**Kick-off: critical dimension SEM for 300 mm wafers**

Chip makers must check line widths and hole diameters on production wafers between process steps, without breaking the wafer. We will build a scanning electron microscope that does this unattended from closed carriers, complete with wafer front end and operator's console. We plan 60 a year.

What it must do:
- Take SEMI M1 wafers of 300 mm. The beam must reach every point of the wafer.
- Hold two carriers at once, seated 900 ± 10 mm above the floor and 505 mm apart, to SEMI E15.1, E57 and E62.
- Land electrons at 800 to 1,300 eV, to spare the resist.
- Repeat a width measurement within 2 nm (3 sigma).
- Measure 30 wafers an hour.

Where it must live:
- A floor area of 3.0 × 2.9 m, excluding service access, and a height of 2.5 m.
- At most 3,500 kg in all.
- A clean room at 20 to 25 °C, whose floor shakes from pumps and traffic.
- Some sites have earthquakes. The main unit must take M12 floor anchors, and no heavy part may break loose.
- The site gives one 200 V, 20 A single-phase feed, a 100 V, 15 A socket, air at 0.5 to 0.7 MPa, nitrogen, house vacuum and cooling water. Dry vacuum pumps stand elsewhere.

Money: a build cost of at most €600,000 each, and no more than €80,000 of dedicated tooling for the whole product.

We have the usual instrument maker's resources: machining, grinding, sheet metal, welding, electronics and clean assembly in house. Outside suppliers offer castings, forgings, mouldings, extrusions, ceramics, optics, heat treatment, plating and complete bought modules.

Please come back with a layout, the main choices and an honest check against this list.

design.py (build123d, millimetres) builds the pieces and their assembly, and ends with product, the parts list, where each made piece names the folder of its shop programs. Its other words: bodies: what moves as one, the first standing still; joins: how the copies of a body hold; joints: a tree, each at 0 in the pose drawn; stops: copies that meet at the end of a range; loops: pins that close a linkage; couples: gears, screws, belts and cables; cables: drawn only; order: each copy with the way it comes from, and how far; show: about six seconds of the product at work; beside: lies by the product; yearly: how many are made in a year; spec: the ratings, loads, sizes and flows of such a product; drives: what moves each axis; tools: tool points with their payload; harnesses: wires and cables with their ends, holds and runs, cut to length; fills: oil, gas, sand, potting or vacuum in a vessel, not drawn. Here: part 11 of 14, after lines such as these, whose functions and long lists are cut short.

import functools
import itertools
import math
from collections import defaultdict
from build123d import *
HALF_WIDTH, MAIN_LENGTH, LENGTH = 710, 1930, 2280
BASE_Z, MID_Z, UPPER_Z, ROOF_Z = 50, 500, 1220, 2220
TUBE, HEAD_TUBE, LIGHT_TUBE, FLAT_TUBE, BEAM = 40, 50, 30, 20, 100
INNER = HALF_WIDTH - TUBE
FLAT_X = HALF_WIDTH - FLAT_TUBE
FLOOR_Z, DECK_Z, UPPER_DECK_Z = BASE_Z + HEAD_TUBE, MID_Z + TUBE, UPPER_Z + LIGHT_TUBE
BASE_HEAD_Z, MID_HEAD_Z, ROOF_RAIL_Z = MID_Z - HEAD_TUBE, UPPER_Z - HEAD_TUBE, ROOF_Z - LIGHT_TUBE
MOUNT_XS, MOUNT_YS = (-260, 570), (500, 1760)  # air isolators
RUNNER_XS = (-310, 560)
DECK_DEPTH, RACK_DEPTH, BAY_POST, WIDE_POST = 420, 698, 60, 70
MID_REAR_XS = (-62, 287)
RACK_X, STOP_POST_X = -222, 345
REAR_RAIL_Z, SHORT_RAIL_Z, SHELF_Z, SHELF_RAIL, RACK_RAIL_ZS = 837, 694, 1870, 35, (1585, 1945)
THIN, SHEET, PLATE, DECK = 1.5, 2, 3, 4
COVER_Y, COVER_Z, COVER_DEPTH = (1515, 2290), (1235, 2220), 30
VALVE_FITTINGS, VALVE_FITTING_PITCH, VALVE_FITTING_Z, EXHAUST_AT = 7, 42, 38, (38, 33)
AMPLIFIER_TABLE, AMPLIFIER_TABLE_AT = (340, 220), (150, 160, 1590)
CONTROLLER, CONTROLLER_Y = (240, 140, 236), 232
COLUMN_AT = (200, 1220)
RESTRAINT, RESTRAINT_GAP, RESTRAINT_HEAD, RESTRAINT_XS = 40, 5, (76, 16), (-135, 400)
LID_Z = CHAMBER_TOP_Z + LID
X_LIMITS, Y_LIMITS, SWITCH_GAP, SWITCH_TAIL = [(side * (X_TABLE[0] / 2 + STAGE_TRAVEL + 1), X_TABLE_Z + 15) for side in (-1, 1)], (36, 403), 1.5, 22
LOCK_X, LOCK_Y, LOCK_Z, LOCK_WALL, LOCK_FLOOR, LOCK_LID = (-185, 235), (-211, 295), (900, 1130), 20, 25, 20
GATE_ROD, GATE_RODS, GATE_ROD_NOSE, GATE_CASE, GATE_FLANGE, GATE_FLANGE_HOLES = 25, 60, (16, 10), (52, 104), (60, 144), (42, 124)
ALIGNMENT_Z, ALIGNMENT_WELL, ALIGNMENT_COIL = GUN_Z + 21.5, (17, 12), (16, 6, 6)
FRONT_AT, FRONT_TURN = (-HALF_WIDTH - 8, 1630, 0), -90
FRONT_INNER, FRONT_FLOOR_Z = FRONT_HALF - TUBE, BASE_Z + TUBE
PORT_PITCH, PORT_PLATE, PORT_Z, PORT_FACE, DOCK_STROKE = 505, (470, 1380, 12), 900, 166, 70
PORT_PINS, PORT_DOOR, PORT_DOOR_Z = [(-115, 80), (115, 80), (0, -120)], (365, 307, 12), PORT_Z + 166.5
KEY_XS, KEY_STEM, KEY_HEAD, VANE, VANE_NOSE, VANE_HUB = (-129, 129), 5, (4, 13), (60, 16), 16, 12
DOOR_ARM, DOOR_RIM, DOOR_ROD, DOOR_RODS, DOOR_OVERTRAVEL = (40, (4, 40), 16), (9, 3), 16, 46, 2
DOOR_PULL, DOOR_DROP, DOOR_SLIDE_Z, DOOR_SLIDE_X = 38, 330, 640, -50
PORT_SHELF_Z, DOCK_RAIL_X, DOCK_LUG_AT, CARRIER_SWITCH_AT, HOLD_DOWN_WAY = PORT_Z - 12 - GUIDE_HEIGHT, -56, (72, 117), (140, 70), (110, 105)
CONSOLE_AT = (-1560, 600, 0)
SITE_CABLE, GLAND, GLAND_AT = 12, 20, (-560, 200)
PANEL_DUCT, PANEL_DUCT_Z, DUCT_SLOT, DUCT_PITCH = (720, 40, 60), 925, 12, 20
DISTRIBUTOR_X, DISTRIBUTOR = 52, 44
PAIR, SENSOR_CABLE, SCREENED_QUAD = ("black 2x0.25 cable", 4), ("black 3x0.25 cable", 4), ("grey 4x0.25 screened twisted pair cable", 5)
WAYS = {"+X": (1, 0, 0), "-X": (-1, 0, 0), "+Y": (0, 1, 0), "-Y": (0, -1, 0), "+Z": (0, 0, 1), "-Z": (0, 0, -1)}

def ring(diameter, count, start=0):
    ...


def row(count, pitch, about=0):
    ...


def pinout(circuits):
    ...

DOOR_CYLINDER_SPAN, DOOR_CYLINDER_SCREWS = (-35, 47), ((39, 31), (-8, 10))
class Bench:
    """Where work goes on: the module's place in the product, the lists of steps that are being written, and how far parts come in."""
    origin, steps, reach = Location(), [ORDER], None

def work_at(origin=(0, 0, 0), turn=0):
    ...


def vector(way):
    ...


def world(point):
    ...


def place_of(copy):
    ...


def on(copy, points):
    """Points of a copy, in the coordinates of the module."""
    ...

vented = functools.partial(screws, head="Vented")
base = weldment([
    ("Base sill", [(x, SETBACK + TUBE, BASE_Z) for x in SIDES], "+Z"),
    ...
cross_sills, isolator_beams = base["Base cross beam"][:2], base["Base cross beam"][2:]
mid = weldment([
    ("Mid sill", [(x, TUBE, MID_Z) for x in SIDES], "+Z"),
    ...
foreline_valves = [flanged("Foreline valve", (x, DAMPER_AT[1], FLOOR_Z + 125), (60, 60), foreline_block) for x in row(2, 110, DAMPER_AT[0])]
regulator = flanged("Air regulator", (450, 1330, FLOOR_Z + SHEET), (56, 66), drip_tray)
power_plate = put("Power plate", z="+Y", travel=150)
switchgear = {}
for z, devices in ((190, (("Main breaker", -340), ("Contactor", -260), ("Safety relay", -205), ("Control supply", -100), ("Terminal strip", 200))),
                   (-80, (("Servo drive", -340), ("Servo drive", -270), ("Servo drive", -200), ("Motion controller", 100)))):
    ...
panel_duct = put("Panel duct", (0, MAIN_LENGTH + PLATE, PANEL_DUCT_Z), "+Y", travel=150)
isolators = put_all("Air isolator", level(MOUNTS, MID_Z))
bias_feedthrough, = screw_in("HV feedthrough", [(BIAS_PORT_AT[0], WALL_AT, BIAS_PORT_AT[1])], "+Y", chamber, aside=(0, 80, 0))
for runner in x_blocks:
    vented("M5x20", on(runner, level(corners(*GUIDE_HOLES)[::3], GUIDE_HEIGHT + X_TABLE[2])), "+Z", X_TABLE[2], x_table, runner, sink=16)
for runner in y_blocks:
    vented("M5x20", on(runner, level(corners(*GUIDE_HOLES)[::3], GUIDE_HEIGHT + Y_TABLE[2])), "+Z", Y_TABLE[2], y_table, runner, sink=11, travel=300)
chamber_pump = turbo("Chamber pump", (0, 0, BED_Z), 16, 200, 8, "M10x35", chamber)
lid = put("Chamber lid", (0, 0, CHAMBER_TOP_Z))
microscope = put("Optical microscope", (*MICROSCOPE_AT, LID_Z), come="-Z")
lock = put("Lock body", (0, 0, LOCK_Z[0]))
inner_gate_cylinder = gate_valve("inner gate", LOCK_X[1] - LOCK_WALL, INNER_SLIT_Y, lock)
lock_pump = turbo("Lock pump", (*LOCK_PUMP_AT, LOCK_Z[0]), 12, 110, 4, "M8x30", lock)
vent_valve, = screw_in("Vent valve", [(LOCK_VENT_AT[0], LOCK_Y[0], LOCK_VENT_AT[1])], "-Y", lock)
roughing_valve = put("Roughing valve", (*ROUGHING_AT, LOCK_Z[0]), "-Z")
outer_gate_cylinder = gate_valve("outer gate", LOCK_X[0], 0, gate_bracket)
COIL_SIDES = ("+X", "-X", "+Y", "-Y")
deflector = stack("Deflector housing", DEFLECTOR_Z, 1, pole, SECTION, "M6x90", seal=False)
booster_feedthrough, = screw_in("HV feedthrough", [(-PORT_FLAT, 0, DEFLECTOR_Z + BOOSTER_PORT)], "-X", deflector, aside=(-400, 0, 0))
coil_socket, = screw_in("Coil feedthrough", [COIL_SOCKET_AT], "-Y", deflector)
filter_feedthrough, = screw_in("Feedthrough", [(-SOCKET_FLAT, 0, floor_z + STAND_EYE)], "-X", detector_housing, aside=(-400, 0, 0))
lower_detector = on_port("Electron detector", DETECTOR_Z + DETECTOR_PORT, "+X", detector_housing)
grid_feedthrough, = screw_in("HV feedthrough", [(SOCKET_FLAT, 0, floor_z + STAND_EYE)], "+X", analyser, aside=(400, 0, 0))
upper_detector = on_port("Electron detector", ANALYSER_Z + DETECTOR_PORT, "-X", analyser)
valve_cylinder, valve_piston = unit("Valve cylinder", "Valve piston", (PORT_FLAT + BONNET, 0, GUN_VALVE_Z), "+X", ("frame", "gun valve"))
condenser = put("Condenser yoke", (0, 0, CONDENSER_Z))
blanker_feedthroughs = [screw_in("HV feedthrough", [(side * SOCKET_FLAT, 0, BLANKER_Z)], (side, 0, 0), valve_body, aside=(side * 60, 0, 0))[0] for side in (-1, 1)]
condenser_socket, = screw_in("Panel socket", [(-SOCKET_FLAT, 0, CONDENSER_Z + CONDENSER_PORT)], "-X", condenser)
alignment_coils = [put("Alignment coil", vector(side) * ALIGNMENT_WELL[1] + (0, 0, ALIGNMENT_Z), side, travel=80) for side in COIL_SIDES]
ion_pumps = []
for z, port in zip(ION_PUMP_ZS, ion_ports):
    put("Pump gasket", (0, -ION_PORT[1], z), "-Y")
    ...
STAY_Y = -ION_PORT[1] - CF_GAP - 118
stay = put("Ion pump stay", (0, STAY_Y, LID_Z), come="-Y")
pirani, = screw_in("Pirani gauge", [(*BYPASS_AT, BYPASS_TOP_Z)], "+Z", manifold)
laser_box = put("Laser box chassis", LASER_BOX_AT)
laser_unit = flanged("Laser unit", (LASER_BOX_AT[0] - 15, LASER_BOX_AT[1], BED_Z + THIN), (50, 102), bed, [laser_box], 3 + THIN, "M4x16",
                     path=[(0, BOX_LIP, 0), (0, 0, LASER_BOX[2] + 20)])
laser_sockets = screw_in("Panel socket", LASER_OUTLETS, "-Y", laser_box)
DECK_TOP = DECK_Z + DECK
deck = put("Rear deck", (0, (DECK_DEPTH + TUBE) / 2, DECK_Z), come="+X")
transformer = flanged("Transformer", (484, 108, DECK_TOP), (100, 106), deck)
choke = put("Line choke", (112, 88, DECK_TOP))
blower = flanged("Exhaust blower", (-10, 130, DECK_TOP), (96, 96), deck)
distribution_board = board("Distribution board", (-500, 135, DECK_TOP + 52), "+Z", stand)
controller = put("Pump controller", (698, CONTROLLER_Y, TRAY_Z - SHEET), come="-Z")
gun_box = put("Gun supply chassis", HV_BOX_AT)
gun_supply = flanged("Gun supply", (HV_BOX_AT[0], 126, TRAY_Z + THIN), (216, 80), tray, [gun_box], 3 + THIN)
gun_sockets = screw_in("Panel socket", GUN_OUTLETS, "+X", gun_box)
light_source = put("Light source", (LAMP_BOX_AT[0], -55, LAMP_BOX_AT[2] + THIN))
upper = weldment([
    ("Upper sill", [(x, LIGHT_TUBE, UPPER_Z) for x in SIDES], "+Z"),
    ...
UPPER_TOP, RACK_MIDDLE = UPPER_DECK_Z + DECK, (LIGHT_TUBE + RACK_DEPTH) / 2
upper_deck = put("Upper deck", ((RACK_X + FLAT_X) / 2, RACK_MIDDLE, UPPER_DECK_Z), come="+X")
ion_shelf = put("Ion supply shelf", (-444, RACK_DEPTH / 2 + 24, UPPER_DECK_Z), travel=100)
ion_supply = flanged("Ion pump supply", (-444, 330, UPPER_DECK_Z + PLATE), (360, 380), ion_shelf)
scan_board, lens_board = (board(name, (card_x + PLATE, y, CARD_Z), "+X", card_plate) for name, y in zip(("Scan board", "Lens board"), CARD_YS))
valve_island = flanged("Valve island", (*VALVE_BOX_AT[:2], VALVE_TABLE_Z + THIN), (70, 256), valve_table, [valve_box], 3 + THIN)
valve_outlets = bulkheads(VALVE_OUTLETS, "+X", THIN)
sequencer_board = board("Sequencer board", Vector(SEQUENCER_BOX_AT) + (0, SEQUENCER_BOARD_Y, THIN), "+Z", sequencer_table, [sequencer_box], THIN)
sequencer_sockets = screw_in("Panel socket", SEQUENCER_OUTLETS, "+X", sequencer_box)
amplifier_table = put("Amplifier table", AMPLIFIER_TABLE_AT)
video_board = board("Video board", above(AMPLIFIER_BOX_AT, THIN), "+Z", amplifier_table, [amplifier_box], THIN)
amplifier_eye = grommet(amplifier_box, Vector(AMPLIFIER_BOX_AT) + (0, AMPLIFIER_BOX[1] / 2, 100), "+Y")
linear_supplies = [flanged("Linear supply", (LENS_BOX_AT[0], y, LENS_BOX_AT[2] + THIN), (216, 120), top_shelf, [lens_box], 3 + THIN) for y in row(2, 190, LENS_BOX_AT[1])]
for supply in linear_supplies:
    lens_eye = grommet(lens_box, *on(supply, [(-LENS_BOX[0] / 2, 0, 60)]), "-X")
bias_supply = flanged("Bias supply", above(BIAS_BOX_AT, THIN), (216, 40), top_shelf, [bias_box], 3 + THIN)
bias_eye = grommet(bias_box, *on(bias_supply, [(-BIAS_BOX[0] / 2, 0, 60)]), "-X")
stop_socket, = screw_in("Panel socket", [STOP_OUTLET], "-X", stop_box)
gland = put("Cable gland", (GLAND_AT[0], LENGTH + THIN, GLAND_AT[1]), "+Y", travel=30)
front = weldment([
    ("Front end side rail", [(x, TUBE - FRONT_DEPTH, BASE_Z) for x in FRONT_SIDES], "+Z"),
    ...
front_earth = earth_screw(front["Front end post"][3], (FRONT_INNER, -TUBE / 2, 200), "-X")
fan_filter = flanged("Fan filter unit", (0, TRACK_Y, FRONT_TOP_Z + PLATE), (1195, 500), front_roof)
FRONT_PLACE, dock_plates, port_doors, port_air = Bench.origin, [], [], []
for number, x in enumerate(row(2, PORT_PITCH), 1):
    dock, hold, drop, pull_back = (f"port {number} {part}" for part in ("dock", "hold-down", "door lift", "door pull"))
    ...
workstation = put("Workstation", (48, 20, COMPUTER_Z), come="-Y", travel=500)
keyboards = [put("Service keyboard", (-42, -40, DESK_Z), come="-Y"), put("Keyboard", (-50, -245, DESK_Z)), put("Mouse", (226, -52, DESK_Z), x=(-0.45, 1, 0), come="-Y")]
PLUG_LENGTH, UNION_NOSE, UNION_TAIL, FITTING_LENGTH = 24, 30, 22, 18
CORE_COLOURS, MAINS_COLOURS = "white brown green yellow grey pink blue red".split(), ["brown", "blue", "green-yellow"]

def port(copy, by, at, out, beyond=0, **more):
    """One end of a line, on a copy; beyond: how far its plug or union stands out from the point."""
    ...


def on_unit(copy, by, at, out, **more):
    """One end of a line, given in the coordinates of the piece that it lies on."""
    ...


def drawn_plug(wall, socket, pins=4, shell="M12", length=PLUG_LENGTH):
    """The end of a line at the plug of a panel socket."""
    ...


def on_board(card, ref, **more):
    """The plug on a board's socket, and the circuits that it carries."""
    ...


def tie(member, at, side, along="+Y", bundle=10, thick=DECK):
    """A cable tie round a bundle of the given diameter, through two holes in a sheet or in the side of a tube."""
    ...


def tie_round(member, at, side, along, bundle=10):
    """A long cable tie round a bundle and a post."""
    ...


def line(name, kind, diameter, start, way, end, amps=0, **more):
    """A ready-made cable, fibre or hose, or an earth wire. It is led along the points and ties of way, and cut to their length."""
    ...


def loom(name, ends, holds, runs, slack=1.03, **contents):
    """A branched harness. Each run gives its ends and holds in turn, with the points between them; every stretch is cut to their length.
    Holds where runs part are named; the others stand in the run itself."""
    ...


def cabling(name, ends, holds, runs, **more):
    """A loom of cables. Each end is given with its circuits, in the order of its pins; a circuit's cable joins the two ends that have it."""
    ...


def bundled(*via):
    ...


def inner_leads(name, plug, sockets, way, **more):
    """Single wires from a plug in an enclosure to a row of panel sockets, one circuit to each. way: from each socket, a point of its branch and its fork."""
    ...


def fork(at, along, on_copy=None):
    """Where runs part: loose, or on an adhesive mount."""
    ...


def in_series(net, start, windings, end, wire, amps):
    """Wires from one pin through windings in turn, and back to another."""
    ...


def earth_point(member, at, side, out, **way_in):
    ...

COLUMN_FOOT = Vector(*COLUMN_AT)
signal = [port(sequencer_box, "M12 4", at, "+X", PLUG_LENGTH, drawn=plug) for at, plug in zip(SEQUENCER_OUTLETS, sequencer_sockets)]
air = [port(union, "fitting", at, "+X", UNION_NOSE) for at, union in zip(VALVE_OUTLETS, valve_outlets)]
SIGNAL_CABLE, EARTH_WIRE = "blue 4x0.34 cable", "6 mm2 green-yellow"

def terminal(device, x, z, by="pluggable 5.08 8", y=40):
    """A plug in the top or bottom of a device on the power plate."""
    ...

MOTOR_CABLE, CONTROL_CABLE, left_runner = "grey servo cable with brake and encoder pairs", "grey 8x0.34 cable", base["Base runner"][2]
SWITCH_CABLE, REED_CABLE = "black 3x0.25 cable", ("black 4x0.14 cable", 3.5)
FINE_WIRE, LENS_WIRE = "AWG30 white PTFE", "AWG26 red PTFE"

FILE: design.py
for number, (Bench.origin, valves, dock_cylinder, rodless, door_cylinder, carrier_switch, port_plate, door_arm, vanes, hold_down, shelf) in enumerate(port_air, 1):
    line(f"Port {number} hold-down tube", "blue PU hose", 4, on_unit(valves, "fitting", (-13, 40, 31), "+Y"),
         [(112, 133, 600), (111, 124, 790), (110, 114, 845), (110, 92, 866), (110, 50, 863),
          {**tie(shelf, (HOLD_DOWN_WAY[0], -20, PORT_SHELF_Z), "+Z", "-Y", 4, 14), "after": shelf},
          (109, -85, 863), (93, -122, 867), (55, -138, 871), (17, -122, 875), (1, -85, 879)],
         port(hold_down, "fitting", *on(hold_down, [(0, 0, VANE[1] / 2)]), "-Y", VANE[0] / 2, after=hold_down), after=shelf)
    line(f"Port {number} key tube", "blue PU hose", 4, on_unit(valves, "fitting", (12, 0, 0), "-Z"),
         [(137, 190, 475), (140, 204, 484), (146, 208, 510), (160, 188, 640), (165, 184, 740), (156, 183, 768), (138, 182, 776), (118, 181, 764),
          tie(port_plate, (110, inside, 730), "+Y", "-Z", 4, PORT_PLATE[2]), (109, 184, 695), (96, 189, 668), (66, 194, 656), (37, 196, 668), (25, 195, 700),
          tie_round(door_arm, (DOOR_ARM[0] / 2, inside + 14, 885), "+X", "+Z", 4), (30, 193, 922), (80, 190, 962), (124, 186, 1000)],
         port(vanes[1], "fitting", *on(vanes[1], [(0, 0, VANE[1] / 2)]), "-Z", VANE[0] / 2), after=valves)
    left_port, right_port = (port(vane, "fitting", *on(vane, [(0, 0, VANE[1] / 2)]), out, VANE[0] / 2) for vane, out in zip(vanes, ("+X", "-X")))
    line(f"Port {number} key link", "blue PU hose", 4, right_port, [(0, inside + VANE[1] / 2, PORT_DOOR_Z + 15)], left_port, after=valves)
    line(f"Port {number} carrier switch cable", SWITCH_CABLE, 3.5, port(carrier_switch, "mould", *on(carrier_switch, [(0, 0, SWITCH_TAIL)]), "-Z"),
         [(142, 78, 760), (141, 136, 610)], port(valves, "M8 3", *on(valves, [(13, 40, 20)]), "+Z"), 0.02, after=carrier_switch)
    for name, outlet, side, way, cylinder, inlet, out in (
            ("dock", (0, 40, 20), "+Z", [fork((122, PORT_FACE - 2, 700), "+Z", port_plate), (105, 120, 815), (88, 60, 836), (72, 20, 838)], dock_cylinder, (-4, -13, 20), "-Z"),
            ("dock return", (0, 40, 31), "+Z", [(125, 132, 580), (124, 100, 760), (118, 66, 834), (106, 0, 826), (90, -44, 818), (79, -66, 832)], dock_cylinder, (6, -13, 98), "-Z"),
            ("door drop", (0, -40, 9), "-Z", [(120, 157, 260), (60, 158, 205), (-35, 158, 205)], rodless, (-DOOR_DROP / 2 - 65, 0, 8), "-Z"),
            ("door push", (13, -40, 31), "-Z", [(136, 120, 385), (110, 100, 335), (66, 88, 318), (24, 80, 340), (2, 77, 385), (0, 76, 500)], door_cylinder, (0, DOOR_CYLINDER_SPAN[0], 75), "-Z"),
            ("door lift", (0, -40, 20), "-Z", [(120, 146, 260), (60, 148, 205), (-35, 148, 205)], rodless, (-DOOR_DROP / 2 - 65, 0, 18), "-Z"),
            ("door pull", (-13, -40, 29), "-Z", [(110, 130, 385), (90, 116, 345), (56, 104, 332), (22, 94, 345), (2, 90, 385), (0, 88, 500)], door_cylinder,
            (0, DOOR_CYLINDER_SPAN[0], 64), "-Z")):
        line(f"Port {number} {name} tube", "blue PU hose", 4, port(valves, "fitting", *on(valves, [outlet]), side), way,
             port(cylinder, "fitting", *on(cylinder, [inlet]), out), after=valves)
    line(f"Port {number} dock switch cable", *REED_CABLE, on_unit(valves, "M8 4", (-13, 40, 20), "+Y"),
         [fork((104, PORT_FACE - 1.75, 700), "+Z", port_plate), (80, 115, 812), (55, 55, 834), (50, 10, 826), (64, -20, 832)],
         port(dock_cylinder, "mould", *on(dock_cylinder, [(-4, -13, 55)]), "-Z"), 0.02, after=valves)
    line(f"Port {number} door lift switch cable", *REED_CABLE, on_unit(valves, "M8 4", (13, -40, 20), "-Y"), [(133, 144, 255), (70, 140, 192), (-30, 138, 195)],
         port(rodless, "mould", *on(rodless, [(-DOOR_DROP / 2 - 65, 0, 30)]), "-Z"), 0.02, after=valves)
    line(f"Port {number} door pull switch cable", "black 4x0.14 robot cable", 3.5, on_unit(valves, "M8 4", (-13, -40, 12), "-Y"),
         [(110, 152, 380), (90, 144, 345), (56, 134, 332), (22, 126, 345), (2, 122, 385), (0, 122, 500)],
         port(door_cylinder, "mould", *on(door_cylinder, [(0, DOOR_CYLINDER_SPAN[0], 30)]), "-Z"), 0.02, after=valves)

work_at(CONSOLE_AT, FRONT_TURN)
for name, device, outlet, x, way in (("Keyboard cable", keyboards[1], (150, 165, 16), 100, [(108, -52, 945), (110, 0, 954), (110, 300, 950)]),
                                     ("Service keyboard cable", keyboards[0], (100, 165, 12), 60, [(58, 300, 930)])):
    line(name, "grey USB cable", 4, port(device, "mould", *on(device, [outlet]), "+Y"), [*way, (x, 570, 945), (x, 600, 990), (x, 560, 1020)],
         port(workstation, "USB-A", (x, 460, 1020), "+Y"), 0.1)

# Power plate: the site's cable, breaker and contactor, then single wires in the duct
work_at()
PLATE_Y = MAIN_LENGTH + PLATE
POLES = (("L1", "brown"), ("L2", "blue"), ("PE", "green-yellow"))


def clamps(device, x, z, y=40):
    """A row of screw terminals in the top or bottom of a device on the power plate."""
    return port(device, "ferrule", switchgear[device] + (x, y, z), (0, 0, z), row=WAYS["+X"], pitch=5.2)


def front_socket(device, by, x, y, z=0):
    return on_unit(device, by, (x, -z, y), "+Z", keyed="labels")


def through_slot(x, side, start):
    """Along the duct from start, and out through its slot at x, upward or downward."""
    return [(x + math.copysign(back, start - x), PLATE_Y + 32, PANEL_DUCT_Z + side * rise) for back, rise in ((18, 0), (5, 5), (0, 18), (0, 32))]


loom("Site cable",
     {"site": {"by": "open", "at": (GLAND_AT[0], LENGTH + 110, 20), "out": WAYS["+Z"]}, "strip": {"by": "strip", "at": (-440, 1973, 920), "along": WAYS["+Z"]},
      "breaker": clamps("Main breaker-1", -12, -45), "earth": earth_point(power_plate, (-430, PLATE_Y, 1010), "+Y", "-Z")},
     {},
     [["site", (-560, 2386, 97), (-560, 2372, 153), (-560, 2346, 189), {"by": gland, "at": (GLAND_AT[0], LENGTH + 10, GLAND_AT[1]), "along": WAYS["-Y"]}, (-555, 2175, 230),
       (-535, 2080, 320), (-480, 1990, 470), (-434, 1943, 612), tie(power_plate, (-430, PLATE_Y, 660), "+Y", "+Z", SITE_CABLE), (-431, 1942, 703), (-440, 1965, 845),
       "strip"],
      {"via": ["strip", (-437, 1973, 934), (-427, 1973, 945), (-362, 1973, 977), (-354, 1973, 989), "breaker"], "cover": "sleeve"},
      ["strip", (-452, 1975, 955), (-480, 1968, 975), (-495, 1950, 950), (-465, 1940, 935), (-435, 1938, 965), "earth"]],
     cables=[{"kind": "black 3x4 cable", "d": SITE_CABLE, "from": "site", "to": "strip",
              "cores": [[net, str(pin), str(pin), colour, 17.5 * (net != "PE")] for pin, (net, colour) in enumerate(POLES, 1)]}],
     wires=[["L1", "strip.1", "breaker.1", "4 mm2 brown", 17.5], ["L2", "strip.2", "breaker.2", "4 mm2 blue", 17.5], ["PE", "strip.3", "earth.1", "4 mm2 green-yellow"]])
loom("Breaker bridges",
     {"breaker": clamps("Main breaker-1", 0, 45), "contactor": clamps("Contactor-1", 0, 42.5), "supply": clamps("Control supply-1", 0, 62.5, 80),
      "earth": earth_point(power_plate, (-25, PLATE_Y, 1085), "+Y", "+Z")},
     {},
     [{"via": ["breaker", (-338, 1973, 1111), (-331, 1973, 1119), (-316, 1973, 1126), (-298, 1973, 1127), (-269, 1973, 1117), (-262, 1973, 1109), "contactor"],
       "cover": "sleeve"},
      {"via": ["breaker", (-335, 1975, 1120), (-310, 1975, 1140), (-215, 1980, 1160), (-130, 2005, 1155), (-105, 2010, 1140), "supply"], "cover": "sleeve"},
      ["supply", (-98, 2011, 1132), (-90, 2003, 1141), (-77, 1989, 1146), (-62, 1974, 1145), (-47, 1958, 1138), (-35, 1946, 1127), (-27, 1938, 1111), "earth"]],
     wires=[*([f"MAIN_{net}", f"breaker.{pin + first}", f"{end}.{pin}", f"4 mm2 {colour}", amps]
              for first, end, amps in ((2, "contactor", 15), (0, "supply", 2.5)) for pin, (net, colour) in enumerate(POLES[:2], 1)),
            ["PE", "earth.1", "supply.3", "4 mm2 green-yellow"]],
     after=panel_duct)
DUCT_FORKS = {"contactor fork": -228, "relay fork": -168, "supply fork": -68, "controller fork": 52, "strip fork": 88}
loom("Panel wiring",
     {"contactor": clamps("Contactor-1", 0, -42.5, 25), "coil": clamps("Contactor-1", 0, -42.5, 52), "supply": clamps("Control supply-1", 0, -62.5),
      "relay": terminal("Safety relay-1", 0, -50, "pluggable 3.81 5", 28), "controller": terminal("Motion controller-1", -80, 65, "pluggable 5.08 3"),
      "switched": clamps("Terminal strip-1", -80, -29, 25), "fused": clamps("Terminal strip-1", -40, -29, 25), "control": clamps("Terminal strip-1", 20, -29, 25),
      **{f"drive {k}": terminal(f"Servo drive-{k}", x, 80, "pluggable 5.08 3") for k, x in ((1, 0), (2, 10), (3, 0))}},
     {label: fork((x, PLATE_Y + 32, PANEL_DUCT_Z), "+X") for label, x in DUCT_FORKS.items()},
     [{"via": list(DUCT_FORKS), "in": panel_duct, "dressed": True},
      *({"via": [label, *through_slot(x, side, DUCT_FORKS[label]), end], "dressed": True}
        for label, x, side, end in (("contactor fork", -340, -1, "drive 1"), ("contactor fork", -260, -1, "drive 2"), ("contactor fork", -260, 1, "contactor"),
                                    ("contactor fork", -280, 1, "coil"), ("relay fork", -200, -1, "drive 3"), ("relay fork", -200, 1, "relay"),
                                    ("supply fork", -100, 1, "supply"), ("controller fork", 20, -1, "controller"), ("strip fork", 120, 1, "switched"),
                                    ("strip fork", 160, 1, "fused"), ("strip fork", 220, 1, "control")))],
     1,
     wires=[*([f"SWITCHED_{net}", f"contactor.{pin}", f"switched.{pin}", f"4 mm2 {colour}", 15] for pin, (net, colour) in enumerate(POLES[:2], 1)),
            *([net if net == "PE" else f"DRIVES_{net}", f"fused.{3 * k + pin}", f"drive {k + 1}.{pin}", f"0.75 mm2 {colour}", 1.2 * (net != "PE")]
              for k in range(3) for pin, (net, colour) in enumerate(POLES, 1)),
            ["+24V", "supply.1", "control.1", "4 mm2 red", 14], ["GND", "supply.2", "control.2", "4 mm2 black", 14],
            ["RELAY_24V", "control.3", "relay.1", "0.75 mm2 red", 1.8], ["GND", "control.4", "relay.2", "0.75 mm2 black", 0.1],
            ["MOTION_24V", "control.5", "controller.1", "0.75 mm2 red", 2.5], ["GND", "control.6", "controller.2", "0.75 mm2 black", 2.5],
            ["COIL", "relay.3", "coil.1", "0.75 mm2 orange", 0.13], ["GND", "control.7", "coil.2", "0.75 mm2 black", 0.13],
            ["SAFE_24V", "relay.4", "control.8", "0.75 mm2 orange", 1.5], ["TORQUE_ON", "relay.5", "controller.3", "0.75 mm2 orange", 0.05]],
     after=panel_duct)
DRIVE_BUS = "green Cat6 cable"
line("Drive bus 1", DRIVE_BUS, 5, front_socket("Motion controller-1", "RJ45", -80, 90),
     [(15, 2065, 780), (-10, 2090, 780), (-90, 2120, 785), (-170, 2125, 800), (-195, 2115, 805)], front_socket("Servo drive-3", "RJ45", 0, 140, 25))
for k in (3, 2):
    between = (switchgear[f"Servo drive-{k}"] + switchgear[f"Servo drive-{k - 1}"]) / 2
    line(f"Drive bus {5 - k}", DRIVE_BUS, 5, front_socket(f"Servo drive-{k}", "RJ45", 0, 140, -25),
         [between + point for point in ((28, 196, -20), (0, 212, 0), (-28, 196, 20))], front_socket(f"Servo drive-{k - 1}", "RJ45", 0, 140, 25))

# Feeders to the service end and the front end, under the left head rail of the base
left_rail, left_post, rear_post, cross_sill = base["Base head rail"][0], mid["Mid wide post"][1], mid["Mid post"][1], upper["Upper cross sill"][0]
rack_posts, shelf_rail, RACK_BACK = upper["Upper inner post"], upper["Shelf rail"][0], RACK_DEPTH + HEAD_TUBE
gun_plugs = [drawn_plug(gun_box, socket) for socket in gun_sockets]
LEFT_X, FRONT_POST = TUBE / 2 - HALF_WIDTH, (FRONT_AT[0] - TUBE / 2, FRONT_AT[1] - FRONT_INNER)
cabling("Feeders",
        {"strip": (clamps("Terminal strip-1", -40, 29, 25), "service mains", "fan filter mains", "front end earth", "control power", "gun interlock"),
         "board": on_board(distribution_board, "J1"), "choke": (on_unit(choke, "screw", (0, 40, 36), "+Y"), "service mains"), "gun": (gun_plugs[1], "gun interlock"),
         "fan": (on_unit(fan_filter, "Mini-Fit 2x2", (545, 245, 0), "-Z"), "fan filter mains"),
         "earth": (port(front_earth, "ring M5", (*FRONT_POST, 200), "-Z", row=WAYS["+Y"]), "front end earth")},
        {"sill": tie(left_rail, (LEFT_X, 1450, BASE_HEAD_Z), "-Z", "-Y", 18), "deck": tie(deck, (-620, 365, DECK_TOP), "+Z", "-Y", 18),
         "choke tie": tie(deck, (0, 300, DECK_TOP), "+Z", "+X"), "slot": fork((-640, 1170, 145), "-X")},
        [bundled("strip", (155, 1957, 1110), (130, 1954, 1134), (71, 1946, 1150), *(tie(power_plate, (x, PLATE_Y, 1152), "+Y", "-X", 18) for x in (20, -380)),
                 (-445, 1947, 1143), (-515, 1945, 1115), (-580, 1935, 1065), (-635, 1920, 995), (-657, 1911, 937),
                 fork((10 - INNER, 1910, 900), "-Z", mid["Mid corner post"][2]), (-656, 1909, 844), (-640, 1900, 665), (-637, 1876, 543), (-655, 1835, 460),
                 (-659, 1823, 448), (-672, 1793, 436), (-686, 1748, 438), tie(left_rail, (LEFT_X, 1710, BASE_HEAD_Z), "-Z", "-Y", 18), "sill",
                 *(tie(left_rail, (LEFT_X, y, BASE_HEAD_Z), "-Z", "-Y", 18) for y in (1130, 810)), (-685, 762, 438), (-670, 715, 435), (-662, 685, 441), (-633, 551, 512),
                 (-621, 422, 554), "deck"),
         ["deck", (-619, 350, 553), (-615, 327, 560), (-586, 251, 605), "board"],
         ["deck", (-618, 350, 552), (-608, 333, 554), (-583, 314, 556), (-540, 302, 558), tie(deck, (-420, 300, DECK_TOP), "+Z", "+X"), "choke tie", (19, 298, 550),
          (40, 289, 552), (69, 263, 559), (94, 222, 569), (108, 176, 577), "choke"],
         ["choke tie", (320, 305, 565), (520, 347, 550), tie(deck, (560, 350, DECK_TOP), "+Z", "+X", 4), (578, 350, 551), (600, 345, 605), (600, 335, 795), (650, 320, 905),
          (700, 255, 975), (688, 215, 1005), "gun"],
         ["sill", (-690, 1425, 435), (-690, 1385, 415), (-690, 1335, 370), (-675, 1275, 295), (-620, 1195, 185), (-620, 1175, 155), "slot", (-691, 1160, 142),
          (-724, 1133, 139), (-737, 1099, 139), (-740, 1058, 148), (-739, 1037, 160), (-738, 1026, 174), "earth"],
         ["slot", (-690, 1160, 150), (-724, 1145, 165), (-745, 1110, 230), (-738, 1027, 414),
          *(tie(front["Front end post"][3], (*FRONT_POST, z), "+Y", "+Z", 7) for z in (450, 900, 1350, 1800)), (-744, 1028, 1834), (-761, 1038, 1864), (-818, 1075, 1941),
          (-829, 1082, 1965), "fan"]])
cabling("Choke cables",
        {"choke": (on_unit(choke, "screw", (40, 0, 36), "+X"), "pump mains", "transformer mains"),
         "transformer": (on_unit(transformer, "screw", (-59, 20, 40), "-X"), "transformer mains"),
         "pumps": (on_unit(controller, "C13", (-CONTROLLER[0], -40, -225), "-X"), "pump mains")},
        {"deck": tie(deck, (270, 115, DECK_TOP), "+Z", "+X", 16)},
        [["choke", (179, 91, 577), (243, 112, 554), "deck", (302, 116, 554), (385, 126, 579), "transformer"],
         ["deck", (285, 116, 553), (307, 123, 564), (372, 181, 657), (392, 190, 671), "pumps"]])
cabling("100 V cables",
        {"transformer": (on_unit(transformer, "screw", (0, 48, 45), "+Y"), "ion supply mains", "scan supply mains", "lens supply mains"),
         "ion": (on_unit(ion_supply, "C13", (120, 210, 60), "+Y"), "ion supply mains"),
         **{name: (on_unit(supply, "screw", (-100, 0, 53), "-X", after=lens_eye), f"{name} supply mains") for name, supply in zip(("scan", "lens"), linear_supplies)}},
        {"under deck": tie(upper_deck, (-10, 440, UPPER_DECK_Z), "-Z", "+Y", 14), "shelf": tie(shelf_rail, (STOP_POST_X, 500, SHELF_Z + 17), "-X", "-Y", 12)},
        [bundled("transformer", (485, 170, 590), (465, 195, 585), (420, 220, 580), (355, 225, 570), tie(deck, (220, 215, DECK_TOP), "+Z", "-X", 15), (194, 213, 557),
                 (140, 195, 600), (100, 150, 705), (15, 82, 795), (-37, 51, 860),
                 *(tie_round(rear_post, (MID_REAR_XS[0] + 20, TUBE, z), "+Y", "+Z", 14) for z in (900, 1100)), (-42, 51, 1126), (-40, 85, 1165), (-40, 150, 1195),
                 (-12, 399, 1240), "under deck"),
         ["under deck", (-14, 524, 1242), (-30, 565, 1260), (-85, 610, 1285), (-200, 660, 1312), (-300, 650, 1313), "ion"],
         ["under deck", (-8, 456, 1243), (0, 476, 1241), (15, 500, 1240), (60, 525, 1240), (175, 585, 1270), (240, 630, 1305), (305, 670, 1355), (343, 689, 1413),
          *(tie(rack_posts[1], (STOP_POST_X + 5, RACK_DEPTH, z), "-Y", "+Z", 14) for z in (1450, 1750)), (349, 688, 1777), (345, 670, 1810), (335, 630, 1845),
          (335, 585, 1870), (335, 544, 1882), "shelf", (337, 465, 1895), (338, 417, 1929), (356, 390, 1955), (372, 383, 1961), "lens"],
         ["shelf", (337, 460, 1888), (325, 375, 1900), (320, 295, 1925), (330, 235, 1950), (359, 200, 1962), (369, 195, 1963), "scan"]])
cabling("24 V cables",
        {"board": on_board(distribution_board, "J2"), "gun": (gun_plugs[0], "gun power"), "lamp": (on_unit(light_source, "lead", (-21, 75, 60), "+Y"), "lamp power"),
         "blower": (on_unit(blower, "lead", (0, 25, 30), "+Y"), "blower power")},
        {"blower tie": tie(deck, (-110, 260, DECK_TOP), "+Z", "+X", 12), "lamp tie": tie(deck, (110, 260, DECK_TOP), "+Z", "+X")},
        [["board", (-415, 200, 640), (-400, 200, 650), (-350, 205, 650), (-146, 257, 554), "blower tie", "lamp tie", (320, 255, 565), (429, 273, 561), (521, 314, 551),
          tie(deck, (560, 320, DECK_TOP), "+Z", "+X", 7), (578, 320, 551), (605, 320, 590), (645, 325, 735), (705, 315, 830), (725, 290, 870), (725, 255, 915),
          (715, 230, 940), (688, 215, 955), "gun"],
         ["blower tie", (-75, 253, 553), (-40, 227, 562), (-18, 194, 570), "blower"],
         ["lamp tie", (125, 258, 551), (135, 255, 555), (155, 220, 595), (145, 165, 680), (140, 150, 770), (140, 160, 935), (142, 137, 993), (145, 120, 1000),
          (154, 44, 1005), "lamp"]])
cabling("Sequencer power cables",
        {"fuses": on_board(distribution_board, "J3"), "sequencer": on_board(sequencer_board, "J1", fitted_in_place=True, after=sequencer_sockets[0]),
         "strip": (clamps("Terminal strip-1", 60, 29, 25), "safe power"), "ion supply": (on_unit(ion_supply, "M12 5", (120, 210, 120), "+Y"), "gun vacuum")},
        {"deck": tie(upper_deck, (150, 470, UPPER_TOP), "+Z", "-Y", 11)},
        [["fuses", (-515, 190, 650), (-530, 180, 675), (-630, 65, 775), (-650, 40, 810), (-663, 24, 849),
          *(tie_round(mid["Mid corner post"][0], (-INNER, 20, z), "+X", "+Z", 7) for z in (880, 1090)), (-663, 21, 1109), (-625, 30, 1145), (-427, 88, 1243),
          tie(ion_shelf, (-400, 90, UPPER_DECK_Z), "-Z", "+X", 7), (-380, 92, 1246), (-359, 101, 1243), (-335, 120, 1240), (-220, 245, 1210), (-20, 450, 1205),
          (87, 531, 1245), (105, 535, 1255), (122, 526, 1261), (143, 501, 1260), "deck"],
         bundled("deck", (154, 448, 1264), (190, 410, 1295), (255, 390, 1345), (280, 365, 1470), (285, 325, 1545), (315, 300, 1578), (356, 296, 1580), "sequencer"),
         ["deck", (146, 505, 1272), (90, 580, 1310), (-100, 635, 1355), (-240, 655, 1370), (-310, 635, 1373), "ion supply"],
         ["deck", (152, 510, 1263), (142, 548, 1256), (112, 585, 1228), (80, 615, 1205), (-100, 665, 1172), (-580, 725, 1172),
          tie(mid["Mid left head"][0], (-INNER, 870, 1188), "+X", "+Y", 6), (-636, 1000, 1186),
          *(tie(mid["Mid left head"][0], (-INNER, y, 1188), "+X", "+Y", 6) for y in (1240, 1650)), (-630, 1875, 1122), (-545, 1965, 1122), (-440, 1975, 1122),
          *(tie(power_plate, (x, PLATE_Y, 1128), "+Y", "+X", 6) for x in (-260, 80)), (190, 1938, 1135), (235, 1948, 1135), (256, 1956, 1112), "strip"]])
cabling("Scan power cable", {"supply": (on_unit(linear_supplies[0], "screw", (-100, 0, 67), "-X", after=lens_eye), "scan power"), "board": on_board(scan_board, "J1")}, {},
        [["supply", (360, 190, 1965), (200, 205, 1905), "board"]])
cabling("Lens power cable", {"supply": (on_unit(linear_supplies[1], "screw", (-100, 0, 67), "-X", after=lens_eye), "lens power"), "board": on_board(lens_board, "J1")}, {},
        [["supply", (360, 387, 1965), (195, 445, 1905), "board"]])
cabling("Video power cable", {"scan": on_board(scan_board, "J4"), "video": on_board(video_board, "J1", after=amplifier_eye)}, {},
        [["scan", (-108, 217, 1648), (28, 215, 1596), tie(amplifier_table, (60, 215, AMPLIFIER_TABLE_AT[2]), "+Z", "+X", 4), (87, 216, 1596), (155, 215, 1635),
          (190, 200, 1670), (210, 175, 1682), (210, 161, 1678), (195, 145, 1650), "video"]])

# To the column: each loom hangs slack from the frame to a mount on the floating core
cabling("Coil cables",
        {"scan": on_board(scan_board, "J3"), "lens": on_board(lens_board, "J3"), "deflector": (drawn_plug(deflector, coil_socket, 17), "scan coils", "objective"),
         "condenser": (drawn_plug(condenser, condenser_socket), "condenser"), "filter": (on_unit(filter_feedthrough, "M12 8", (0, 0, 14), "+Z"), "filter")},
        {"post": tie(rack_posts[0], (RACK_X + LIGHT_TUBE, RACK_DEPTH + 25, 1420), "+X", "-Z", 14), "lid": fork((20, 960, LID_Z + 7), "+Y", lid)},
        [["scan", (-143, 368, 1658), (-116, 377, 1653), (-99, 400, 1641), (-102, 445, 1618), (-170, 635, 1530), (-180, 700, 1480), (-183, 712, 1461), (-185, 721, 1439),
          "post"],
         ["lens", (-146, 626, 1662), (-124, 631, 1652), (-112, 642, 1630), (-118, 660, 1595), (-165, 705, 1495), (-183, 721, 1445), "post"],
         bundled("post", (-182, 725, 1388), (-150, 745, 1320), (-90, 790, 1265), (-20, 855, 1215), (15, 922, 1195), "lid"),
         ["lid", (27, 989, 1195), (65, 1025, 1210), (175, 1080, 1255), (195, 1100, 1260), "deflector"],
         ["lid", (21, 988, 1194), (25, 1060, 1215), (30, 1155, 1270), (45, 1205, 1315), (60, 1215, 1325), "filter"],
         ["lid", (20, 980, 1195), (20, 1045, 1245), (30, 1140, 1395), (50, 1180, 1490), (65, 1210, 1620), (102, 1220, 1668), "condenser"]])
STAY_FACE = COLUMN_AT[1] + STAY_Y - 5
cabling("Blanker cables",
        {"plus": on_board(scan_board, "J5"), "minus": on_board(scan_board, "J6"),
         **{name: (on_unit(feedthrough, "BNC", (0, 0, 22), "+Z", keyed="SHV, by length and label"), name)
            for name, feedthrough in zip(("blanker minus", "blanker plus"), blanker_feedthroughs)}},
        {"post": tie(rack_posts[0], (RACK_X + LIGHT_TUBE, RACK_DEPTH + 25, 1720), "+X", "+Y", 6), "stay": tie(stay, (COLUMN_AT[0], STAY_FACE, 1670), "-Y", "+Z", 6, 5)},
        [["plus", (-120, 380, 1710), (-100, 440, 1720), (-130, 620, 1730), (-183, 690, 1722), "post"],
         ["minus", (-120, 380, 1692), (-100, 440, 1705), (-130, 620, 1720), (-183, 690, 1718), "post"],
         bundled("post", (-180, 760, 1715), (-60, 850, 1620), (110, 945, 1600), (190, 976, 1630), "stay"),
         ["stay", (190, 978, 1695), (150, 980, 1695), (110, 1050, 1660), (35, 1150, 1615), (18, 1200, 1598), (48, 1226, 1595), "blanker minus"],
         ["stay", (210, 978, 1695), (250, 980, 1690), (272, 1080, 1665), (330, 1175, 1640), (352, 1208, 1602), "blanker plus"]])
ALIGNMENT_RING = [COLUMN_FOOT + (*at, ALIGNMENT_Z + 4) for at in ring(124, 8)]
loom("Gun alignment cable",
     {"lens": on_board(lens_board, "J4")[0], "strip": {"by": "strip", "at": world(ALIGNMENT_RING[4] + (-8, -50, 0)), "along": WAYS["+Y"]},
      **{f"coil{side}": port(coil, "lead", place_of(coil).position + (0, 0, 5), side, ALIGNMENT_COIL[2], pitch=1.5) for coil, side in zip(alignment_coils, COIL_SIDES)}},
     {side: fork(ALIGNMENT_RING[k], vector(side).cross(vector("+Z"))) for side, k in (("-X", 4), ("+Y", 2), ("+X", 0))},
     [["lens", (-140, 632, 1690), (-118, 660, 1690), (-160, 700, 1690), tie(rack_posts[0], (RACK_X + LIGHT_TUBE, RACK_DEPTH + 25, 1690), "+X", "+Y", 5), (-170, 790, 1680),
       (-40, 900, 1660), (110, 985, 1705), fork((COLUMN_AT[0] - 47.5, STAY_FACE + 50, ALIGNMENT_Z + 4), "+Y", ion_pumps[1]), (140, 1110, 1720), "strip"],
      ["strip", "-X", ALIGNMENT_RING[3], "+Y", ALIGNMENT_RING[1], "+X", ALIGNMENT_RING[7], ALIGNMENT_RING[6], "coil-Y"], *([side, f"coil{side}"] for side in COIL_SIDES[:3])],
     cables=[{"kind": SCREENED_QUAD[0], "d": SCREENED_QUAD[1], "from": "lens", "to": "strip",
              "cores": [[net, str(pin), str(pin), colour, 0.02] for pin, (net, colour) in enumerate(zip(pinout(["alignment"]), CORE_COLOURS), 1)]}],
     wires=[wire for pin, axis in ((1, "X"), (3, "Y"))
            for wire in in_series(f"ALIGN_{axis}", f"strip.{pin}", [f"coil+{axis}", f"coil-{axis}"], f"strip.{pin + 1}", FINE_WIRE, 0.02)])
cabling("Detector cables",
        {"board": on_board(video_board, "J2", after=amplifier_eye), "lower": (on_unit(lower_detector, "M12 5", (-50, 0, 175), "-X"), "lower detector"),
         "upper": (on_unit(upper_detector, "M12 5", (-50, 0, 175), "-X"), "upper detector")},
        {"lid": fork((215, 900, LID_Z + 5), "+Y", lid)},
        [["board", (240, 110, 1660), (225, 160, 1685), (221, 173, 1685), (215, 225, 1660), (215, 280, 1600), (220, 380, 1325), (225, 428, 1263),
          *(tie(upper_deck, (225, y, UPPER_TOP), "+Z", "+Y", 12) for y in (450, 660)), (223, 749, 1259), (216, 873, 1194), "lid", (217, 919, 1192), (223, 937, 1198),
          (265, 985, 1240), (395, 1060, 1330), (425, 1095, 1345), "lower"],
         ["lid", (213, 919, 1192), (205, 935, 1200), (165, 975, 1235), (0, 1065, 1400), (-25, 1095, 1425), "upper"]])
cabling("High-voltage leads",
        {"supply": (on_unit(bias_supply, "mould", (-100, 0, 66), "-X"), "wafer bias", "booster", "grid", "lower scintillator", "upper scintillator"),
         **{name: (on_unit(feedthrough, "BNC", (0, 0, 22), "+Z", keyed="SHV, by length and label"), name)
            for name, feedthrough in (("wafer bias", bias_feedthrough), ("booster", booster_feedthrough), ("grid", grid_feedthrough))},
         "lower": (on_unit(lower_detector, "mould", (-50, 0, 215), "-X"), "lower scintillator"),
         "upper": (on_unit(upper_detector, "mould", (-50, 0, 215), "-X"), "upper scintillator")},
        {"post": tie(rack_posts[1], (STOP_POST_X + 5, RACK_BACK, 1420), "+Y", "-Z", 12), "right": fork((440, 960, LID_Z + 4), "+Y", lid),
         "left": fork((-90, 1020, LID_Z + 5), "+Y", lid)},
        [bundled("supply", (360, 614, 1966), (325, 640, 1950), (305, 685, 1920), (305, 720, 1895), (310, 745, 1870), (321, 757, 1852), (342, 758, 1815),
                 tie(rack_posts[1], (STOP_POST_X + 5, RACK_BACK, 1780), "+Y", "-Z", 12), "post"),
         ["post", (351, 756, 1396), (365, 780, 1335), (390, 825, 1270), (420, 880, 1220), (438, 933, 1192), "right", (441, 980, 1191), (450, 1030, 1225), (470, 1115, 1330),
          (475, 1145, 1345), "lower"],
         ["right", (439, 980, 1191), (430, 1035, 1225), (380, 1170, 1370), (355, 1205, 1400), "grid"],
         ["post", (348, 755, 1402), (340, 757, 1380), (325, 760, 1355), (260, 770, 1300), (185, 795, 1265), (-80, 986, 1194), (-88, 1002, 1191), "left", (-90, 1035, 1192),
          (-90, 1075, 1225), (-90, 1095, 1275), (-80, 1120, 1395), (-80, 1140, 1425), "upper"],
         ["left", (-87, 1043, 1191), (-70, 1080, 1200), (-35, 1125, 1220), (35, 1200, 1275), (60, 1215, 1285), "booster"],
         ["left", fork((-90, 1550, LID_Z + 2.5), "+Y", lid), (-90, 1611, 1192), (-90, 1625, 1187), (-90, 1645, 1145), (-90, 1655, 1010), (-96, 1705, 910), (-99, 1716, 868),
          (-100, 1706, 844), (-100, 1684, 835), "wafer bias"]])
line("Light guide", "black fibre light guide", 5, on_unit(light_source, "mould", (-40, 95, 60), "+Y"),
     [(115, 475, 1005), (105, 675, 1040), (50, 765, 1095), (-60, 810, 1185), (-80, 817, 1193), (-110, 840, 1195), (-129, 863, 1191), (-137, 880, 1189),
      fork((-140, 900, LID_Z + 2.5), "+Y", lid), (-138, 920, 1189), (-131, 938, 1191), (-115, 965, 1195), (25, 1115, 1205), (85, 1260, 1205), (125, 1345, 1220),
      (172, 1375, 1225)],
     on_unit(microscope, "mould", (-20, 0, 40), "-X"))
line("Column gauge cable", SIGNAL_CABLE, 6, signal[1],
     [(678, 210, 1600), (705, 240, 1600), (710, 300, 1610), (680, 520, 1660), (680, 700, 1750), (683, 709, 1760), (686, 720, 1781),
      tie(upper["Upper flat post"][1], (FLAT_X, RACK_DEPTH + 25, 1800), "-X", "+Z", 6), (683, 724, 1823), (640, 740, 1865), (575, 775, 1885), (385, 940, 1885),
      (355, 980, 1885)],
     on_unit(pirani, "M12 4", (0, -16, 64), "-Y"), 0.05)
PUMP_CABLE = "black 8x0.75 screened cable"
line("Chamber pump cable", PUMP_CABLE, 10, on_unit(controller, "M17 8", (-CONTROLLER[0], 15, -170), "-X"),
     [(360, 255, 725), (310, 270, 700), (105, 420, 551), (64, 473, 510), tie(isolator_beams[0], (60, MOUNT_YS[0], MID_Z), "+Z"), (56, 544, 508), (-25, 835, 550),
      (-30, 1120, 560), (-10, 1195, 561), (35, 1219, 561)],
     on_unit(chamber_pump, "M17 8", (-89, 0, 180), "-X"), 4)
line("Lock pump cable", PUMP_CABLE, 10, on_unit(controller, "M17 8", (-CONTROLLER[0], -25, -170), "-X"),
     [(320, 230, 705), (185, 335, 615), (36, 427, 546), (-15, 473, 509), tie(isolator_beams[0], (-20, MOUNT_YS[0], MID_Z), "+Z"), (-27, 549, 508),
      (-215, 880, 515), (-256, 1000, 509), tie(left_runner, (MOUNT_XS[0], 1050, MID_Z), "+Z"), (-263, 1090, 510), (-270, 1130, 525), (-300, 1170, 565), (-340, 1212, 650),
      (-342, 1245, 712), (-337, 1280, 750), (-338, 1315, 764), (-356, 1341, 766), (-382, 1350, 766)],
     on_unit(lock_pump, "M17 8", (47, 0, 130), "+X"), 2)

# From the sequencer to valves, switches and supplies
cabling("Valve cables",
        {"board": on_board(sequencer_board, "J2", fitted_in_place=True, after=sequencer_sockets[0]),
         "island": (on_unit(valve_island, "M12 8", (-45, 100, 22), "-X", after=valve_outlets[0]), "island"),
         "vent": (on_unit(vent_valve, "M8 3", (0, 20, 75), "+Y"), "vent"), "gun valve": (on_unit(valve_cylinder, "M8 3", (-25, 0, 90), "-X"), "gun valve"),
         "inner": (on_unit(inner_gate_cylinder, "M8 3", (-GATE_CASE[0] / 2, 0, 50), "-X"), "inner gate"),
         "outer": (on_unit(outer_gate_cylinder, "M8 3", (0, GATE_CASE[1] / 2, 50), "+Y"), "outer gate"),
         "roughing": (on_unit(roughing_valve, "M8 3", (-48, 22, 46), "+Y"), "roughing")},
        {"box": fork((270, 385, 1520), "-Z"), "deck": tie(upper_deck, (275, 660, UPPER_TOP), "+Z"), "sill": tie(cross_sill, (-280, RACK_BACK, UPPER_Z + 15), "+Y", "-X", 9),
         "lock": fork((-400, 1120, LOCK_Z[0] - 3.5), "+Y", lock)},
        [bundled("board", (524, 348, 1576), (512, 372, 1581), (485, 384, 1588), (400, 381, 1592), (340, 379, 1591), (304, 382, 1572), (285, 384, 1557), (272, 385, 1538),
                 "box"),
         ["box", (274, 381, 1498), (287, 371, 1481), (320, 348, 1458), (350, 335, 1441), (389, 332, 1419), "island"],
         bundled("box", (275, 405, 1465), (295, 480, 1390), (290, 570, 1300), (276, 632, 1263), "deck"),
         ["deck", (276, 676, 1260), (340, 820, 1355), (385, 1000, 1445), (475, 1105, 1520), "gun valve"],
         ["deck", (268, 692, 1262), (245, 722, 1268), (218, 741, 1269), (180, 755, 1258), (141, 756, 1243), tie(cross_sill, (100, RACK_BACK, UPPER_Z + 15), "+Y", "-X", 9),
          "sill", (-299, 754, 1232), (-335, 770, 1205), (-362, 810, 1175), (-375, 930, 1130), (-375, 986, 1085), "vent"],
         ["sill", (-298, 755, 1232), (-310, 760, 1225), (-335, 805, 1180), (-335, 925, 1065), (-345, 980, 990), (-370, 1025, 920), (-390, 1065, 895), (-397, 1088, 894),
          "lock", (-398, 1160, 894), (-394, 1211, 883), (-382, 1256, 870), (-352, 1296, 856), (-332, 1307, 851), "inner"],
         ["lock", (-405, 1138, 896), (-418, 1151, 894), (-460, 1160, 890), (-600, 1150, 865), (-646, 1166, 855), "outer"],
         ["lock", (-404, 1145, 893), (-430, 1180, 885), (-540, 1225, 862), (-596, 1290, 852), (-610, 1380, 853), "roughing"]])
cabling("Command cables",
        {"board": on_board(sequencer_board, "J3", fitted_in_place=True, after=sequencer_sockets[0]), "lens": on_board(lens_board, "J2"),
         "bias": (on_unit(bias_supply, "M8 5", (-100, 0, 52), "-X", after=bias_eye), "bias control"),
         "pumps": (on_unit(controller, "M12 4", (-CONTROLLER[0], 0, -70), "-X"), "pump control"), "gun": (gun_plugs[3], "emission"),
         "motion": (front_socket("Motion controller-1", "M8 3", -10, 90), "bus")},
        {"box": fork((250, 360, 1600), "-X"), "under deck": tie(upper_deck, (197, 450, UPPER_DECK_Z), "-Z", "-Y", 8),
         "rack": tie(upper["Rack rail"][0], (RACK_X + 15, 620, RACK_RAIL_ZS[0]), "-Z", "+Y", 5)},
        [bundled("board", (420, 346, 1575), (410, 362, 1576), (388, 371, 1578), (356, 368, 1580), (310, 362, 1588), "box"),
         ["box", (220, 370, 1620), (225, 400, 1675), (285, 485, 1795), (325, 575, 1915), (358, 602, 1954), (372, 605, 1959), "bias"],
         ["box", (75, 385, 1625), (-110, 465, 1655), "lens"],
         ["box", (225, 360, 1590), (210, 365, 1555), (215, 385, 1450), (215, 445, 1375), (185, 515, 1305), (172, 535, 1255), (176, 524, 1242), (194, 483, 1242),
          "under deck", (201, 431, 1243), (225, 380, 1175), (285, 345, 970), (321, 318, 894), (340, 295, 870), (375, 250, 840), "pumps"],
         ["under deck", (207, 425, 1244), (225, 410, 1240), (350, 370, 1210), (540, 320, 1182), (670, 288, 1142), (706, 266, 1128), (716, 243, 1117), (709, 223, 1108),
          (692, 215, 1105), "gun"],
         ["box", (110, 395, 1600), (-192, 580, 1580), (-204, 601, 1582), "rack", (-212, 646, 1578), (-245, 695, 1545), (-555, 985, 1235), (-625, 1035, 1180),
          (-670, 1074, 1164), (-685, 1097, 1166), *(tie(mid["Mid left head"][0], (LEFT_X, y, MID_HEAD_Z), "-Z", "+Y", 5) for y in (1120, 1600)), (-684, 1643, 1163),
          (-670, 1680, 1160), (-555, 1850, 1140), (-505, 1905, 1115), (-455, 1940, 1070), (-379, 1951, 998), (-300, 1950, 970), (-146, 2000, 949), (45, 2075, 805),
          (80, 2070, 785), "motion"]])
line("Laser cable", CONTROL_CABLE, 7, front_socket("Motion controller-1", "M12 8", 30, 90),
     [(130, 2078, 780), (132, 2098, 768), (138, 2102, 742), (165, 2070, 700), (300, 1940, 605), (380, 1855, 560), (487, 1708, 505), (562, 1663, 446), (584, 1642, 445),
      *(tie(runner, (RUNNER_XS[1] + 30, y, BASE_HEAD_Z), "-Z", "-Y", 7) for y in (1620, 1130, 680)), (583, 650, 443), (563, 620, 443), (555, 610, 445), (513, 551, 518),
      (500, 505, 570), (490, 415, 680), (495, 395, 795), (500, 415, 835), (500, 443, 857)],
     drawn_plug(laser_box, laser_sockets[0], 8), 0.65)

# The cover switches lie in series, on the safety relay
catches = {f"catch {k}": on_unit(f"Magnet catch-{k}", "lead", (0, 14, 4.5), "+Y", pitch=2.5) for k in range(1, 7)}
right_sill = upper["Upper sill"][1]
loom("Cover switch wires", {"relay": terminal("Safety relay-1", 0, 50, "pluggable 3.81 2", 28), **catches},
     {"head": tie(mid["Cross head rail"][0], (480, 1910, UPPER_Z), "+Z", "+X", 4),
      **{f"sill {k}": tie(right_sill, (INNER, y, UPPER_Z + 15), "-X", "-Y", 4) for k, y in ((1, 1800), (3, 1080))},
      **{f"base {k}": tie(base["Base sill"][1], (INNER + TUBE / 2, y, BASE_Z + TUBE), "+Z", "-Y", 4) for k, y in ((6, 1600), (5, 1200), (4, 800))}},
     [["relay", (-198, 1961, 1154), (-180, 1956, 1189), (-157, 1945, 1214), (-132, 1930, 1225), (-103, 1914, 1224),
       tie(mid["Cross head rail"][0], (-80, 1910, UPPER_Z), "+Z", "+X", 4), "head", (520, 1906, 1225), (567, 1894, 1230), (612, 1873, 1233), (645, 1849, 1234),
       (665, 1819, 1235), "sill 1", tie(right_sill, (INNER, 1400, UPPER_Z + 15), "-X", "-Y", 4), "sill 3", (664, 916, 1236), (650, 745, 1260), (650, 590, 1265),
       tie(upper_deck, (652, 480, UPPER_TOP), "+Z", "-Y", 4), (664, 421, 1261), (670, 310, 1275), (675, 235, 1295), (695, 165, 1320), (713, 118, 1315), (716, 110, 1305),
       "catch 2"],
      ["sill 1", (667, 1782, 1239), (667, 1767, 1252), (670, 1750, 1285), (690, 1742, 1330), (730, 1742, 1390),
       fork((HALF_WIDTH + COVER_DEPTH - THIN - 2, 1742, 1425), "+Z", "Side cover-1"), (734, 1749, 1478), "catch 1"],
      ["sill 3", (665, 1050, 1238), (664, 1020, 1254), (680, 990, 1257), tie(right_sill, (INNER + TUBE / 2, 960, UPPER_DECK_Z), "+Z", "-Y", 4), (690, 935, 1257),
       (695, 885, 1297), (706, 854, 1314), (714, 841, 1310), "catch 3"],
      ["head", (507, 1917, 1224), (533, 1934, 1221), (565, 1950, 1190), (590, 1955, 1130), (664, 1913, 936),
       tie(mid["Mid corner post"][3], (INNER, 1910, 900), "-X", "-Z", 4), (664, 1910, 856), (655, 1900, 765), (655, 1820, 455), (670, 1780, 310), (680, 1685, 150),
       (689, 1623, 96), "base 6", "base 5", "base 4", (690, 495, 115), (710, 325, 155), (714, 300, 150), (716, 292, 141), "catch 4"],
      ["base 5", (690, 1170, 96), (695, 1050, 115), (710, 935, 155), (714, 910, 150), (716, 902, 141), "catch 5"],
      ["base 6", (692, 1625, 95), (700, 1670, 125), (710, 1715, 155), (714, 1740, 150), (716, 1748, 141), "catch 6"]],
     1.015, wires=in_series("COVERS", "relay.1", ["catch 1", "catch 3", "catch 2", "catch 4", "catch 5", "catch 6"], "relay.2", "AWG22 black", 0.02))

# Inside the enclosures
inner_leads("Sequencer leads", on_board(sequencer_board, "J4"), sequencer_sockets, [(-35, 0, 0), (-45, -32, 5)], after=sequencer_sockets[0])
inner_leads("Gun supply leads", (on_unit(gun_supply, "Micro-Fit 2x6", (100, 30, 20), "+X"), "gun power", "gun interlock", "gun control", "emission"), gun_sockets,
            [(-26, 0, -6), (-32, 0, -30)], after=gun_sockets[0])
loom("Stop button leads", {"button": on_unit("Stop button-1", "screw", (0, 10, -32), "+Y", pitch=4), "socket": on_unit(stop_socket, "solder", (0, 0, -6), "-Z", pitch=2)},
     {}, [["button", (329, -32, 1465), (321, -31, 1502), (302, -30, 1528), "socket"]],
     wires=[[f"STOP_{pin}", f"button.{pin}", f"socket.{pin}", "AWG22 orange", 0.05] for pin in range(1, 5)], after=stop_socket)
for name, kind, socket in zip(("Laser lead", "Y fibre tail", "X fibre tail"), ("grey 8x0.14 cable", "grey fibre", "grey fibre"), laser_sockets):
    line(name, kind, 3, port(laser_unit, "mould", *on(socket, [(0, 0, -22)]), "-Y"), [], on_unit(socket, "ferrule", (0, 0, -6), "-Z"), after=socket)
for k, (union, y) in enumerate(zip(valve_outlets, row(VALVE_FITTINGS, 32)), 1):
    outlet, tail = on_unit(valve_island, "fitting", (45, y, 28), "+X"), on_unit(union, "fitting", (0, 0, -UNION_TAIL), "-Z")
    line(f"Island tube {k}", "blue PU hose", 6, outlet, [Vector(outlet["at"]) + (12, 0, 0), Vector(tail["at"]) - (12, 0, 0)], tail, after="Bulkhead nut-13")

# Air, nitrogen and cooling water
AIR_TUBE = "blue PU hose"
line("Lock foreline valve tube", "red PU hose", 6, air[3],
     [(716, 262, 1405), (690, 250, 1355), (660, 320, 1350), (635, 420, 1320), (626, 543, 1257), (625, 580, 1155), (630, 585, 885), (650, 630, 745), (650, 665, 680),
      (595, 710, 540), (577, 742, 507), *(tie(runner, (RUNNER_XS[1] + 18, y, MID_Z), "+Z", "+Y", 6) for y in (760, 1300)), (569, 1343, 507), (555, 1385, 510),
      (485, 1645, 440), (390, 1740, 405), (290, 1800, 340), (285, 1815, 320), (290, 1820, 311)],
     on_unit(foreline_valves[0], "fitting", (-23, 0, 85), "-X"))
line("Near isolators tube", AIR_TUBE, 6, on_unit(regulator, "fitting", (DISTRIBUTOR_X, -DISTRIBUTOR / 2, 28), "-Y"),
     [(505, 935, 130), (545, 765, 135), (590, 620, 200), (609, 532, 303), tie(base["Base leg"][2], (610, MOUNT_YS[0] + 25, 330), "+Y", "+Z", 6), (604, 532, 360),
      (552, 572, 452), (552, 584, 496), (565, 580, 530), (570, 568, 539)],
     on_unit(isolators[1], "fitting", (0, 60, 40), "+Y"))
line("Far isolators tube", AIR_TUBE, 6, on_unit(regulator, "fitting", (DISTRIBUTOR_X, DISTRIBUTOR / 2, 28), "+Y"),
     [(535, 1480, 135), (575, 1595, 175), (600, 1680, 235), (609, 1728, 303), tie(base["Base leg"][3], (610, MOUNT_YS[1] - 25, 330), "-Y", "+Z", 6), (604, 1728, 360),
      (552, 1688, 452), (552, 1676, 496), (565, 1680, 530), (570, 1692, 539)],
     on_unit(isolators[3], "fitting", (0, -60, 40), "-Y"))
for name, y, left, right, beam in zip(("Near", "Far"), MOUNT_YS, isolators[::2], isolators[1::2], isolator_beams):
    line(f"{name} isolators link", AIR_TUBE, 6, on_unit(right, "fitting", (-60, 0, 40), "-X"),
         [(460, y + 12, MID_Z + 40), (RESTRAINT_XS[1], y + 36, MID_Z + 46), (330, y + 24, MID_Z + 30), tie(beam, (230, y, MID_Z), "+Z", "-X", 6), (80, y + 15, MID_Z + 25),
          (RESTRAINT_XS[0] + 35, y + 38, MID_Z + 38), (RESTRAINT_XS[0] - 15, y + 28, MID_Z + 40), (RESTRAINT_XS[0] - 38, y + 6, MID_Z + 40)],
         on_unit(left, "fitting", (60, 0, 40), "+X"))
